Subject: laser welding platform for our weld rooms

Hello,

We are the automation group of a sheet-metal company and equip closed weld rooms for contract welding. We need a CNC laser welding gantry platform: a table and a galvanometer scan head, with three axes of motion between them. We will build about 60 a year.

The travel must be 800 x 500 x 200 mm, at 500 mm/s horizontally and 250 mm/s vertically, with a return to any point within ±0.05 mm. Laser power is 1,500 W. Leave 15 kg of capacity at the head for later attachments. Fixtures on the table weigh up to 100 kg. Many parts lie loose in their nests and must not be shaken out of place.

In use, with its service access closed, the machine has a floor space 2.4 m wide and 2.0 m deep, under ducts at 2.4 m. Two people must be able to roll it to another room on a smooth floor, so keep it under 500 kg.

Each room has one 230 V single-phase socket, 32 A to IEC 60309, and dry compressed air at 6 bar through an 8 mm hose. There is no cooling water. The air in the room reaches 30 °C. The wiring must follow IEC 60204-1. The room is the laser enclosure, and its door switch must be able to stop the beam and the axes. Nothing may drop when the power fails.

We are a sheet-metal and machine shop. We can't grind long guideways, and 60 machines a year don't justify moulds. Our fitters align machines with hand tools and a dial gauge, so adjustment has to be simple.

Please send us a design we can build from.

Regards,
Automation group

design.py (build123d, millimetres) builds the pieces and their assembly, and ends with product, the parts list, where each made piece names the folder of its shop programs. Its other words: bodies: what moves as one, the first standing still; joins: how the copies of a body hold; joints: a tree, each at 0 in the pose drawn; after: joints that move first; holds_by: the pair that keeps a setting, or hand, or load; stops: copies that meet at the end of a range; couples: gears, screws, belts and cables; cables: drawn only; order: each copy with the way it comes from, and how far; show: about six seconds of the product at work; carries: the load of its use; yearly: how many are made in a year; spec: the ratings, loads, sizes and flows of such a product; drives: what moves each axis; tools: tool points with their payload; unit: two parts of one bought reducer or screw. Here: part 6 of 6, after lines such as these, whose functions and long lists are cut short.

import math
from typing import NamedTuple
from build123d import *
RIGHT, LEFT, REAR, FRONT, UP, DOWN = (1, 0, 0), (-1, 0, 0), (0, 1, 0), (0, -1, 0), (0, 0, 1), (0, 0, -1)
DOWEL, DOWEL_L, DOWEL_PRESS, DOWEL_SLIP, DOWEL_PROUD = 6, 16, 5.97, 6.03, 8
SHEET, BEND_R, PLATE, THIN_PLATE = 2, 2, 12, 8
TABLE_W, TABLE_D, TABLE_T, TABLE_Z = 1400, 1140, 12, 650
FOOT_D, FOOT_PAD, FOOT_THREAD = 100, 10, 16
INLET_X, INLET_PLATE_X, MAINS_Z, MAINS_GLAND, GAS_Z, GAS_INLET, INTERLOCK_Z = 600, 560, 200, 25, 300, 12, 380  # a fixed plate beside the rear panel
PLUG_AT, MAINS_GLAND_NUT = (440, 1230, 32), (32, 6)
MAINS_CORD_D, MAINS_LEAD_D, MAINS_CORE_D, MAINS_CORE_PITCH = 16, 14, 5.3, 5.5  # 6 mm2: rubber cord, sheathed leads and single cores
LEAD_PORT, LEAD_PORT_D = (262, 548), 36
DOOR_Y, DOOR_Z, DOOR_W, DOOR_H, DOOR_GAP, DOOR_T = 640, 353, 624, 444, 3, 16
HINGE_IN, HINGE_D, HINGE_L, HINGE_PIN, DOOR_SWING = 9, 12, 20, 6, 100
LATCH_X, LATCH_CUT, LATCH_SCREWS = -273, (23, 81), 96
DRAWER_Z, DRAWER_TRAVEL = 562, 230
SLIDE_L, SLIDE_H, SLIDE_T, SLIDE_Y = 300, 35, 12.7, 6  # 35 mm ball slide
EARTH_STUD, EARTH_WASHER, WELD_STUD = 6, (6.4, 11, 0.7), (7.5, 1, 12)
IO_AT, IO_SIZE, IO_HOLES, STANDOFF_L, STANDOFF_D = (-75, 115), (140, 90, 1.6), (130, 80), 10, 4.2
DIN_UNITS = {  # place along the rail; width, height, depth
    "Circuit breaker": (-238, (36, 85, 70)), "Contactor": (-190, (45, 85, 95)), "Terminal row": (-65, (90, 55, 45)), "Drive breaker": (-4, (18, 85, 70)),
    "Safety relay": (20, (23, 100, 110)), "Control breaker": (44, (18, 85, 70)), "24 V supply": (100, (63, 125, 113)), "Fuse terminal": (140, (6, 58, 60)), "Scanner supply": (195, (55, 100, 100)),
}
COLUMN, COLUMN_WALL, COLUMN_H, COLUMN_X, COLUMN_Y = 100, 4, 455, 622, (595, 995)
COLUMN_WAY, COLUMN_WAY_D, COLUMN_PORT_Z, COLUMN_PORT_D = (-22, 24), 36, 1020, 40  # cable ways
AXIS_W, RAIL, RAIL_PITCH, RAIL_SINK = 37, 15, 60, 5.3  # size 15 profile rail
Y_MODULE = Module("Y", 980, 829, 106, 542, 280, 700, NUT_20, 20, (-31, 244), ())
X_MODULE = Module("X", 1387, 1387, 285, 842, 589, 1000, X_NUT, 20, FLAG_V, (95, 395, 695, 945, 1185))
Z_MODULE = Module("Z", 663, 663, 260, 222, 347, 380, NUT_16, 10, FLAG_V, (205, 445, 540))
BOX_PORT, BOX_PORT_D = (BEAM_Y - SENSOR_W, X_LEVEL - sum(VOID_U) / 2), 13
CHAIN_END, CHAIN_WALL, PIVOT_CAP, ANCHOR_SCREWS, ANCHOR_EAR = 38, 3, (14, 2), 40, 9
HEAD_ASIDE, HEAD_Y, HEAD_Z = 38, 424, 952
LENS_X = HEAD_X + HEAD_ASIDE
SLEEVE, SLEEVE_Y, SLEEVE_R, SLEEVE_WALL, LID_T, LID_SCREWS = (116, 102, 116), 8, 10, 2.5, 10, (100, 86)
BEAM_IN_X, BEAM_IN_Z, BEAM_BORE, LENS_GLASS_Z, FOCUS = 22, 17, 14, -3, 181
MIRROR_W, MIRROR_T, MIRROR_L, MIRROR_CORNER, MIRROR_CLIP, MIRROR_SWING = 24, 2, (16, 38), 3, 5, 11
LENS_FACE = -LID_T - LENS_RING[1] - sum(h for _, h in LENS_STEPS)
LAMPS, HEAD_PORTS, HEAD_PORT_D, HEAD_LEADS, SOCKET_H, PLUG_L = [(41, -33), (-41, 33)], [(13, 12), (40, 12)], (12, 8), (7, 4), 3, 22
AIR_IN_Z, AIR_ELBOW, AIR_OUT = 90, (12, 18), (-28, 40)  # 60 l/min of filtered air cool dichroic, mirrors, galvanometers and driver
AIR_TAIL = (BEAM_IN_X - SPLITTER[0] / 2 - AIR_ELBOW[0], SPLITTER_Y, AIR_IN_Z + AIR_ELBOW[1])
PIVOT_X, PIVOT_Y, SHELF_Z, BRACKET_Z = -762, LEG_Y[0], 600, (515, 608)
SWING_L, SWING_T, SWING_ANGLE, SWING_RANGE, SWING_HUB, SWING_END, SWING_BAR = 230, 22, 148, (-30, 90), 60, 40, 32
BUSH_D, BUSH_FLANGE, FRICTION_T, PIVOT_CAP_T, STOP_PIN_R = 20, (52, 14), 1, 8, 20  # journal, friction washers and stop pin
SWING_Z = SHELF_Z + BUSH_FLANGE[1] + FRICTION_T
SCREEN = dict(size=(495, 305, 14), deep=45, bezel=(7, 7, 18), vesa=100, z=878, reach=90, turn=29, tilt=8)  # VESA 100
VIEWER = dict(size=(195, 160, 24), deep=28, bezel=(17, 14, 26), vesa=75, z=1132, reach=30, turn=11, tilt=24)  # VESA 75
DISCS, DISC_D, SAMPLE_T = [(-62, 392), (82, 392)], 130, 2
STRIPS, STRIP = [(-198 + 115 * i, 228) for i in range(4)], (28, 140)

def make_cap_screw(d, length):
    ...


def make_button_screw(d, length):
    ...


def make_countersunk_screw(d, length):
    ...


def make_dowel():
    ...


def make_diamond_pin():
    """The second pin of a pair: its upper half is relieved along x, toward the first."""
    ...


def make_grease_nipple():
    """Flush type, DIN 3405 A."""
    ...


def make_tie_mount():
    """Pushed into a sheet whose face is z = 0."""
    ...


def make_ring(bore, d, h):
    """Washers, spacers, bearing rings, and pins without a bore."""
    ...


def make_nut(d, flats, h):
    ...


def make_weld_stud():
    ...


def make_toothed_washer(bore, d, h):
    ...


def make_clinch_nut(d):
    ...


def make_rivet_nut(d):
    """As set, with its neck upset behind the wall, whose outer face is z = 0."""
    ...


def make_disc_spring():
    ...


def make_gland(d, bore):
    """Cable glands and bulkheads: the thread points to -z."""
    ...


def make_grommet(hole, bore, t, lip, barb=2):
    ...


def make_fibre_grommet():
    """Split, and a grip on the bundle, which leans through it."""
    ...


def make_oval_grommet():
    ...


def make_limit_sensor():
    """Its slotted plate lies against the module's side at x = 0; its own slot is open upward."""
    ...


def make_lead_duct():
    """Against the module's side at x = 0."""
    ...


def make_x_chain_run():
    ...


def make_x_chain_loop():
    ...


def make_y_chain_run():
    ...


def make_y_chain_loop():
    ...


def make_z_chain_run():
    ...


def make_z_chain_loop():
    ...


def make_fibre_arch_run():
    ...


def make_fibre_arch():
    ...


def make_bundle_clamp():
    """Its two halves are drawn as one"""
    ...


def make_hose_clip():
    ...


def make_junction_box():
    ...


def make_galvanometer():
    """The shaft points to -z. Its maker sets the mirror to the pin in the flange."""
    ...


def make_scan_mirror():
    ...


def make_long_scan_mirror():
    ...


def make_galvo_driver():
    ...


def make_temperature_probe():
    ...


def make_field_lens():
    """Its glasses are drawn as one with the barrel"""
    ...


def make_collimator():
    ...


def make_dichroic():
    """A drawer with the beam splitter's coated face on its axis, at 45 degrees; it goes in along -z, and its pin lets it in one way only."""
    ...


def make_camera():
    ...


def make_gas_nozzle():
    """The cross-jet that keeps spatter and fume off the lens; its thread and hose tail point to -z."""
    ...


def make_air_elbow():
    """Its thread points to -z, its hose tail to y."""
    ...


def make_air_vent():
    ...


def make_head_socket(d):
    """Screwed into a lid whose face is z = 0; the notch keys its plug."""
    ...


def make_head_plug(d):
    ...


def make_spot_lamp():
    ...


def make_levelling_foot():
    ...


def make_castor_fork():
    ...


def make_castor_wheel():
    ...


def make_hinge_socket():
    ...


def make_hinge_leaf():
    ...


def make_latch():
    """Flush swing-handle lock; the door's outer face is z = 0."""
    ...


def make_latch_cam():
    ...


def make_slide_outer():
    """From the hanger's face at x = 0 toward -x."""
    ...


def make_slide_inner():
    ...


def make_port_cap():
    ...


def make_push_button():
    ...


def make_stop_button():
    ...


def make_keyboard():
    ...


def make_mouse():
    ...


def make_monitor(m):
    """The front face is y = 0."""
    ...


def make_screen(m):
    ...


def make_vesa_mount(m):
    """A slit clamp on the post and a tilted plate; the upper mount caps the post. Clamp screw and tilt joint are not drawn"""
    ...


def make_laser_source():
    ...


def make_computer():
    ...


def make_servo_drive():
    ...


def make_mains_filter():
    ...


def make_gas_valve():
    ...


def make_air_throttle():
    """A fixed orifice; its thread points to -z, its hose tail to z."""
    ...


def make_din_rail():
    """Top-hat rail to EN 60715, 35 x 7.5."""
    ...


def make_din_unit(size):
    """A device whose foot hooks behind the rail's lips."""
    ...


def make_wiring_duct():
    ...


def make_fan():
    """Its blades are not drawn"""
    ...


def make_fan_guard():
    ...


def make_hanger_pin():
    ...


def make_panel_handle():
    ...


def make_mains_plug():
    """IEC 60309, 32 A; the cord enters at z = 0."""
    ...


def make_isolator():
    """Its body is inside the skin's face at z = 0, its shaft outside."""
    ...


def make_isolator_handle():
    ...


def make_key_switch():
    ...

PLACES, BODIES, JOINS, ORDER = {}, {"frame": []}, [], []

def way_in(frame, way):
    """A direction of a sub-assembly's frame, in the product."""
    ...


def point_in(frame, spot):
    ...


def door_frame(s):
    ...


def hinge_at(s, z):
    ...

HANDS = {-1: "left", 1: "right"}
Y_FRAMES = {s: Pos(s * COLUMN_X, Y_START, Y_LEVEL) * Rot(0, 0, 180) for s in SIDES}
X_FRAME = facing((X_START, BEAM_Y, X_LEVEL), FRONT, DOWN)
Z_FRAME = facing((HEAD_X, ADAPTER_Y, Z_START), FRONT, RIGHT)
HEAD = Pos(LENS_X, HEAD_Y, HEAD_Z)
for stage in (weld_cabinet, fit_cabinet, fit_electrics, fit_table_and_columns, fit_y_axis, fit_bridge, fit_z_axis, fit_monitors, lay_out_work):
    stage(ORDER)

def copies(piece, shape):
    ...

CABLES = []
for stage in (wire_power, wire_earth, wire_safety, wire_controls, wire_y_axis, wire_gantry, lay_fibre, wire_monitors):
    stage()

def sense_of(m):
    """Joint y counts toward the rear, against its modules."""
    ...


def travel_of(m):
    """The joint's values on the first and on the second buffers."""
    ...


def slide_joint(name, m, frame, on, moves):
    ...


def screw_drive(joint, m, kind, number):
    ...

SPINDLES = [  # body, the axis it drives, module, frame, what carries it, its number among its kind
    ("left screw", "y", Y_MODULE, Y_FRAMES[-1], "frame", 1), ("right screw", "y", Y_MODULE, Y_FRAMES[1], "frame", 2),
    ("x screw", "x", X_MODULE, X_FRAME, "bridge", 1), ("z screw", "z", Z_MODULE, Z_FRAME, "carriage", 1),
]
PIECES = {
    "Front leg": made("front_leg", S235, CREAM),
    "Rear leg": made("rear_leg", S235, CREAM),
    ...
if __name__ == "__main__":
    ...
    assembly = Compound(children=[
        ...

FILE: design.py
        *copies("Limit sensor", make_limit_sensor()),  # Limit sensor
        *copies("Lead duct", make_lead_duct()),  # Lead duct
        *copies("Tie mount", make_tie_mount()),  # Tie mount
        *copies("Grease nipple", make_grease_nipple()),  # Grease nipple
        *copies("Dowel", make_dowel()),  # Dowel
        *copies("Diamond pin", make_diamond_pin()),  # Diamond pin
        *copies("Stop pin", make_ring(0, DOWEL, 30)),  # Stop pin
        *copies("X chain run", make_x_chain_run()),  # X chain run
        *copies("X chain loop", make_x_chain_loop()),  # X chain loop
        *copies("X chain pivot", make_ring(0, *PIVOT_CAP)),  # X chain pivot
        *copies("Y chain run", make_y_chain_run()),  # Y chain run
        *copies("Y chain loop", make_y_chain_loop()),  # Y chain loop
        *copies("Z chain run", make_z_chain_run()),  # Z chain run
        *copies("Z chain loop", make_z_chain_loop()),  # Z chain loop
        *copies("Fibre arch run", make_fibre_arch_run()),  # Fibre arch run
        *copies("Fibre arch", make_fibre_arch()),  # Fibre arch
        *copies("Bundle clamp", make_bundle_clamp()),  # Bundle clamp
        *copies("Clamp nut", make_nut(6, 10, 7)),  # Clamp nut
        *copies("Hose clip", make_hose_clip()),  # Hose clip
        *copies("Junction box", make_junction_box()),  # Junction box
        *copies("Galvanometer", make_galvanometer()),  # Galvanometer
        *copies("Scan mirror", make_scan_mirror()),  # Scan mirror
        *copies("Long scan mirror", make_long_scan_mirror()),  # Long scan mirror
        *copies("Galvo driver", make_galvo_driver()),  # Galvo driver
        *copies("Temperature probe", make_temperature_probe()),  # Temperature probe
        *copies("Field lens", make_field_lens()),  # Field lens
        *copies("Lens window", make_ring(0, 78, 3)),  # Lens window
        *copies("Collimator", make_collimator()),  # Collimator
        *copies("Dichroic drawer", make_dichroic()),  # Dichroic drawer
        *copies("Camera", make_camera()),  # Camera
        *copies("Spot lamp", make_spot_lamp()),  # Spot lamp
        *copies("Gas nozzle", make_gas_nozzle()),  # Gas nozzle
        *copies("Air elbow", make_air_elbow()),  # Air elbow
        *copies("Air vent", make_air_vent()),  # Air vent
        *copies("Scanner socket", make_head_socket(HEAD_PORT_D[0])),  # Scanner socket
        *copies("Scanner plug", make_head_plug(HEAD_PORT_D[0])),  # Scanner plug
        *copies("Lamp socket", make_head_socket(HEAD_PORT_D[1])),  # Lamp socket
        *copies("Lamp plug", make_head_plug(HEAD_PORT_D[1])),  # Lamp plug
        *copies("Column grommet", make_grommet(COLUMN_PORT_D, 35, COLUMN_WALL, 4)),  # Column grommet
        *copies("Oval grommet", make_oval_grommet()),  # Oval grommet
        *copies("Housing grommet", make_grommet(BOX_PORT_D, 9, SHEET, 3)),  # Housing grommet
        *copies("Rivet nut M5", make_rivet_nut(5)),  # Rivet nut M5
        *copies("Rivet nut M6", make_rivet_nut(6)),  # Rivet nut M6
        *copies("Clinch nut M3", make_clinch_nut(3)),  # Clinch nut M3
        *copies("Clinch nut M4", make_clinch_nut(4)),  # Clinch nut M4
        *copies("Clinch nut M5", make_clinch_nut(5)),  # Clinch nut M5
        *copies("Mains plug", make_mains_plug()),  # Mains plug
        *copies("Levelling foot", make_levelling_foot()),  # Levelling foot
        *copies("Foot pad", make_ring(0, FOOT_D - 2, FOOT_PAD)),  # Foot pad
        *copies("Foot nut", make_nut(FOOT_THREAD, 24, 14.8)),  # Foot nut
        *copies("Castor fork", make_castor_fork()),  # Castor fork
        *copies("Castor wheel", make_castor_wheel()),  # Castor wheel
        *copies("Hinge socket", make_hinge_socket()),  # Hinge socket
        *copies("Hinge leaf", make_hinge_leaf()),  # Hinge leaf
        *copies("Door latch", make_latch()),  # Door latch
        *copies("Latch cam", make_latch_cam()),  # Latch cam
        *copies("Slide channel", make_slide_outer()),  # Slide channel
        *copies("Slide runner", make_slide_inner()),  # Slide runner
        *copies("Lead grommet", make_grommet(LEAD_PORT_D, 28, SHEET, 8)),  # Lead grommet
        *copies("Fibre grommet", make_fibre_grommet()),  # Fibre grommet
        *copies("Port cap", make_port_cap()),  # Port cap
        *copies("Push button", make_push_button()),  # Push button
        *copies("Stop button", make_stop_button()),  # Stop button
        *copies("Button nut", make_nut(22, 26, 5)),  # Button nut
        *copies("Keyboard", make_keyboard()),  # Keyboard
        *copies("Mouse", make_mouse()),  # Mouse
        *copies("Monitor", make_monitor(SCREEN)),  # Monitor
        *copies("Monitor screen", make_screen(SCREEN)),  # Monitor screen
        *copies("Monitor mount", make_vesa_mount(SCREEN)),  # Monitor mount
        *copies("Camera monitor", make_monitor(VIEWER)),  # Camera monitor
        *copies("Camera monitor screen", make_screen(VIEWER)),  # Camera monitor screen
        *copies("Camera monitor mount", make_vesa_mount(VIEWER)),  # Camera monitor mount
        *copies("Friction washer", make_ring(BUSH_D + 0.2, 32, FRICTION_T)),  # Friction washer
        *copies("Disc spring", make_disc_spring()),  # Disc spring
        *copies("Laser source", make_laser_source()),  # Laser source
        *copies("Computer", make_computer()),  # Computer
        *copies("Servo drive", make_servo_drive()),  # Servo drive
        *copies("Mains filter", make_mains_filter()),  # Mains filter
        *copies("Gas valve", make_gas_valve()),  # Gas valve
        *copies("Air throttle", make_air_throttle()),  # Air throttle

        *copies("DIN rail", make_din_rail()),  # DIN rail
        *copies("Wiring duct", make_wiring_duct()),  # Wiring duct
        *copies("Circuit breaker", make_din_unit(DIN_UNITS["Circuit breaker"][1])),  # Circuit breaker
        *copies("Contactor", make_din_unit(DIN_UNITS["Contactor"][1])),  # Contactor
        *copies("Terminal row", make_din_unit(DIN_UNITS["Terminal row"][1])),  # Terminal row
        *copies("Drive breaker", make_din_unit(DIN_UNITS["Drive breaker"][1])),  # Drive breaker
        *copies("Control breaker", make_din_unit(DIN_UNITS["Control breaker"][1])),  # Control breaker
        *copies("Safety relay", make_din_unit(DIN_UNITS["Safety relay"][1])),  # Safety relay
        *copies("24 V supply", make_din_unit(DIN_UNITS["24 V supply"][1])),  # 24 V supply
        *copies("Fuse terminal", make_din_unit(DIN_UNITS["Fuse terminal"][1])),  # Fuse terminal
        *copies("Scanner supply", make_din_unit(DIN_UNITS["Scanner supply"][1])),  # Scanner supply
        *copies("Fan", make_fan()),  # Fan
        *copies("Fan guard", make_fan_guard()),  # Fan guard
        *copies("Hanger pin", make_hanger_pin()),  # Hanger pin
        *copies("Panel handle", make_panel_handle()),  # Panel handle
        *copies("Key switch", make_key_switch()),  # Key switch
        *copies("Interlock socket", make_head_socket(GAS_INLET)),  # Interlock socket
        *copies("Isolator handle", make_isolator_handle()),  # Isolator handle
        *copies("Isolator", make_isolator()),  # Isolator
        *copies("Mains gland", make_gland(MAINS_GLAND, MAINS_CORD_D)),  # Mains gland
        *copies("Mains gland nut", make_nut(MAINS_GLAND, *MAINS_GLAND_NUT)),  # Mains gland nut
        *copies("Gas inlet", make_gland(GAS_INLET, 8.2)),  # Gas inlet
        *copies("Gas inlet nut", make_nut(GAS_INLET, 18, 6)),  # Gas inlet nut
        *copies("Standoff", make_ring(3, STANDOFF_D, STANDOFF_L)),  # Standoff
        *copies("Earth stud", make_ring(0, EARTH_STUD, 16)),  # Earth stud
        *copies("Weld stud", make_weld_stud()),  # Weld stud
        *copies("Toothed washer", make_toothed_washer(*EARTH_WASHER)),  # Toothed washer
        *copies("Earth nut", make_nut(6, 10, 5.2)),  # Earth nut
        *copies("Button screw M3x6", make_button_screw(3, 6)),  # Button screw M3x6
        *copies("Button screw M3x12", make_button_screw(3, 12)),  # Button screw M3x12
        *copies("Button screw M4x6", make_button_screw(4, 6)),  # Button screw M4x6
        *copies("Button screw M4x8", make_button_screw(4, 8)),  # Button screw M4x8
        *copies("Button screw M4x10", make_button_screw(4, 10)),  # Button screw M4x10
        *copies("Button screw M4x12", make_button_screw(4, 12)),  # Button screw M4x12
        *copies("Button screw M5x8", make_button_screw(5, 8)),  # Button screw M5x8
        *copies("Button screw M5x10", make_button_screw(5, 10)),  # Button screw M5x10
        *copies("Button screw M5x12", make_button_screw(5, 12)),  # Button screw M5x12
        *copies("Button screw M5x16", make_button_screw(5, 16)),  # Button screw M5x16
        *copies("Cap screw M3x8", make_cap_screw(3, 8)),  # Cap screw M3x8
        *copies("Cap screw M3x10", make_cap_screw(3, 10)),  # Cap screw M3x10
        *copies("Cap screw M3x12", make_cap_screw(3, 12)),  # Cap screw M3x12
        *copies("Cap screw M4x10", make_cap_screw(4, 10)),  # Cap screw M4x10
        *copies("Cap screw M4x16", make_cap_screw(4, 16)),  # Cap screw M4x16
        *copies("Cap screw M4x25", make_cap_screw(4, 25)),  # Cap screw M4x25
        *copies("Cap screw M5x12", make_cap_screw(5, 12)),  # Cap screw M5x12
        *copies("Cap screw M5x16", make_cap_screw(5, 16)),  # Cap screw M5x16
        *copies("Cap screw M5x20", make_cap_screw(5, 20)),  # Cap screw M5x20
        *copies("Cap screw M5x40", make_cap_screw(5, 40)),  # Cap screw M5x40
        *copies("Cap screw M5x90", make_cap_screw(5, 90)),  # Cap screw M5x90
        *copies("Cap screw M6x14", make_cap_screw(6, 14)),  # Cap screw M6x14
        *copies("Cap screw M6x16", make_cap_screw(6, 16)),  # Cap screw M6x16
        *copies("Cap screw M6x20", make_cap_screw(6, 20)),  # Cap screw M6x20
        *copies("Cap screw M6x22", make_cap_screw(6, 22)),  # Cap screw M6x22
        *copies("Cap screw M6x40", make_cap_screw(6, 40)),  # Cap screw M6x40
        *copies("Cap screw M6x50", make_cap_screw(6, 50)),  # Cap screw M6x50
        *copies("Cap screw M8x25", make_cap_screw(8, 25)),  # Cap screw M8x25
        *copies("Cap screw M10x35", make_cap_screw(10, 35)),  # Cap screw M10x35
        *copies("Countersunk screw M3x16", make_countersunk_screw(3, 16)),  # Countersunk screw M3x16
        *copies("Countersunk screw M4x16", make_countersunk_screw(4, 16)),  # Countersunk screw M4x16
        *copies("Countersunk screw M6x20", make_countersunk_screw(6, 20)),  # Countersunk screw M6x20
        *copies("Countersunk screw M6x30", make_countersunk_screw(6, 30)),  # Countersunk screw M6x30
        *copies("Countersunk screw M10x60", make_countersunk_screw(10, 60)),  # Countersunk screw M10x60
    ])

product = {
    "name": "CNC laser welding gantry platform",
    "yearly": 60,
    "pieces": PIECES,
    "bodies": BODIES,
    "joins": JOINS,
    # On the front buffers the lens axis is 56 mm inside the table's edge, and its 110 mm field still on the table; the focus runs from the table's top to 200 mm above it.
    "joints": [
        slide_joint("y", Y_MODULE, Y_FRAMES[-1], "frame", "bridge"),
        slide_joint("x", X_MODULE, X_FRAME, "bridge", "carriage"),
        slide_joint("z", Z_MODULE, Z_FRAME, "carriage", "slide"),
        {"name": "mirror 1", "type": "hinge", "on": "slide", "moves": "mirror 1", "at": point_in(HEAD, (BEAM_IN_X, 0, BEAM_IN_Z)), "axis": UP, "range": [-MIRROR_SWING, MIRROR_SWING]},
        {"name": "mirror 2", "type": "hinge", "on": "slide", "moves": "mirror 2", "at": point_in(HEAD, (0, 0, BEAM_IN_Z)), "axis": REAR, "range": [-MIRROR_SWING, MIRROR_SWING]},
        *[{"name": body, "type": "hinge", "on": on, "moves": body, "at": point_in(frame, (0, m.motor, AXIS_W)), "axis": way_in(frame, REAR)} for body, _, m, frame, on, _ in SPINDLES],
        *[{"name": f"{hand} door", "type": "hinge", "on": "frame", "moves": f"{hand} door", "at": hinge_at(s, DOOR_Z), "axis": [0, 0, s], "range": [0, DOOR_SWING], "after": {f"{hand} cam": 90}} for s, hand in HANDS.items()],
        *[{"name": f"{hand} cam", "type": "hinge", "on": f"{hand} door", "moves": f"{hand} cam", "at": point_in(door_frame(s), (LATCH_X, 0, DOOR_T)), "axis": RIGHT, "range": [0, 90], "holds_by": [f"Door latch-{i}", f"Latch cam-{i}"]} for i, (s, hand) in enumerate(HANDS.items(), 1)],
        {"name": "drawer", "type": "slide", "on": "frame", "moves": "drawer", "at": [0, SLIDE_Y, DRAWER_Z], "axis": FRONT, "range": [0, DRAWER_TRAVEL], "holds_by": ["Slide channel-1", "Slide runner-1"]},
        {"name": "monitor arm", "type": "hinge", "on": "frame", "moves": "monitor arm", "at": [PIVOT_X, PIVOT_Y, SWING_Z], "axis": UP, "range": SWING_RANGE, "holds_by": ["Friction washer-2", "Swing arm-1"]},
    ],
    "stops": [
        *[{"joint": joint, "at": at, "between": [f"Carriage-{n}", f"Buffer-{4 * n - 3 + 2 * end}"]} for joint, m, n in (("y", Y_MODULE, 1), ("x", X_MODULE, 3), ("z", Z_MODULE, 4)) for end, at in enumerate(travel_of(m))],
        *[{"joint": "monitor arm", "at": at, "between": ["Swing arm-1", "Stop pin-1"]} for at in SWING_RANGE],
        *[{"joint": f"{hand} door", "at": DOOR_SWING, "between": [f"Door stay-{i}", f"Stay post-{i}"]} for i, hand in enumerate(HANDS.values(), 1)],
        {"joint": "drawer", "at": 0, "between": ["Drawer front-1", "Front skin-1"]},
    ],
    "couples": [{"follows": body, "drive": joint, "ratio": -360 / m.nut.lead * sense_of(m), "between": [f"{m.name} ball screw-{n}", f"{m.name} ball nut-{n}"], "unit": True} for body, joint, m, _, _, n in SPINDLES],
    # The Y axis has a drive on each side, run in step; a scan mirror is its galvanometer's rotor.
    # The X drive's speed limit is set to 1500 rpm, the rapid feed, and its overspeed trip to 1800.
    "drives": [
        screw_drive("y", Y_MODULE, "Servo", 1), screw_drive("y", Y_MODULE, "Servo", 2), screw_drive("x", X_MODULE, "Servo", 3), screw_drive("z", Z_MODULE, "Braked servo", 1),
        *[{"joint": f"mirror {n}", "by": [f"Galvanometer-{n}", mirror], "rated": 0.02, "peak": 0.06, "speed": 2000} for n, mirror in ((1, "Scan mirror-1"), (2, "Long scan mirror-1"))],
    ],
    # The slide's rating, laid on over and above its head.
    "tools": [{"on": "Field lens-1", "at": point_in(HEAD, (0, 0, LENS_FACE)), "payload_kg": 15}],
    "carries": [{"on": ["Table-1"], "newtons": 1000}],
    # Supply: 230 V, 30 A at the most, single phase, by a 3 x 6 mm2 cord (H07RN-F): isolator, C32 breaker with earth fault trip, filter, terminal row.
    # All that only the C32 protects is wired in 6 mm2, the laser's lead too, with 90 C cores (H07V2-K) in the duct; behind the C10 the leads are 1 mm2, behind the C6 0.75.
    # Earth: in 6 mm2 from the isolator's terminal by the floor's two studs to the terminal row; bonds from the studs to the rear panel, both doors and the X carriage.
    # 230 V, 2.6 A, by the C6 control breaker: computer, 24 V supply and two fans, which run always.
    # 230 V behind two contactors in series: the laser (20 A), and by the C10 drive breaker four servo drives and the scanner supply (7.4 A with all at rated power).
    # Each drive (2.8 A, 8.4 A peak) feeds its motor and reads its encoder by one orange hybrid cable; the drives hang on the computer's bus.
    # 24 V, 10 A: by the 2 A fuse terminal the safety relay, contactor coils, Z brake and warning lamp (1.3 A); and the interface board, which has its own 2 A fuse.
    # Safety relay: its two channels run through the stop button, the key switch and the socket for the room's door switch. It closes only on the first
    # blue button, and only if the mirror contacts show both contactors open. Its two undelayed contacts open the two channels of the laser's interlock.
    # Its status output has the motion card brake the axes; the drives brake by themselves if the bus falls silent. Two contacts follow after 0.3 s:
    # one drops the first contactor and the drives' safe torque off, the other the second contactor, the brake's 24 V, the light of that button
    # and, by the socket, the room's warning lamp.
    # The Z drive's own contact releases the brake, so that it falls in on a stop, a drive fault or a tripped breaker, whatever the computer does.
    # Interface board: opto inputs for the relay's status, three lit buttons and eight limit sensors (Y and X direct, Z by the junction box); outputs for
    # the valves of cooling air and cross-jet (0.2 A each) and the spot lamps (0.1 A). One ribbon goes to the motion card, which gates the laser off on a limit.
    # +-15 V, 5 A: by the computer's scanner card and the head cable to the galvanometer driver. 12 V, 3 A, from the computer: camera and both monitors.
    # The driver reports the head's two temperature probes on the cable's return pair; at 50 C the scanner card gates the laser off.
    # Leads are drawn as one sheath with all of their cores, and but for the head's without their plugs; hoses and the fibre are listed as cables too
    "cables": CABLES,
    "order": ORDER,
    "show": [
        {"move": {"x": 450, "y": -300, "z": 45}, "seconds": 1.3},
        {"move": {"x": STRIPS[-1][0] - LENS_X, "y": STRIPS[-1][1] - HEAD_Y, "z": TABLE_Z + SAMPLE_T + FOCUS - HEAD_Z - LENS_FACE}, "seconds": 0.9},
        {"move": {"x": STRIPS[1][0] - LENS_X, "mirror 1": 8, "mirror 2": -8}, "seconds": 1.3, "steady": True},
        {"move": {"x": DISCS[0][0] - LENS_X, "y": DISCS[0][1] - HEAD_Y, "mirror 1": -8}, "seconds": 0.7},
        {"move": {"x": DISCS[1][0] - LENS_X, "mirror 1": 8, "mirror 2": 8}, "seconds": 1, "steady": True},
        {"move": {"x": 0, "y": 0, "z": 0, "mirror 1": 0, "mirror 2": 0}, "seconds": 0.9},
    ],
    "spec": {
        "grams": 400000, "volts": 230, "watts": 6900,
        "flows": [{"of": "air", "in": point_in(HEAD, (*AIR_TAIL[:2], AIR_TAIL[2] - 2)), "out": point_in(HEAD, (*AIR_OUT, SLEEVE[2] + LID_T - 2)), "bore": 3}],  # through the head
    },
}
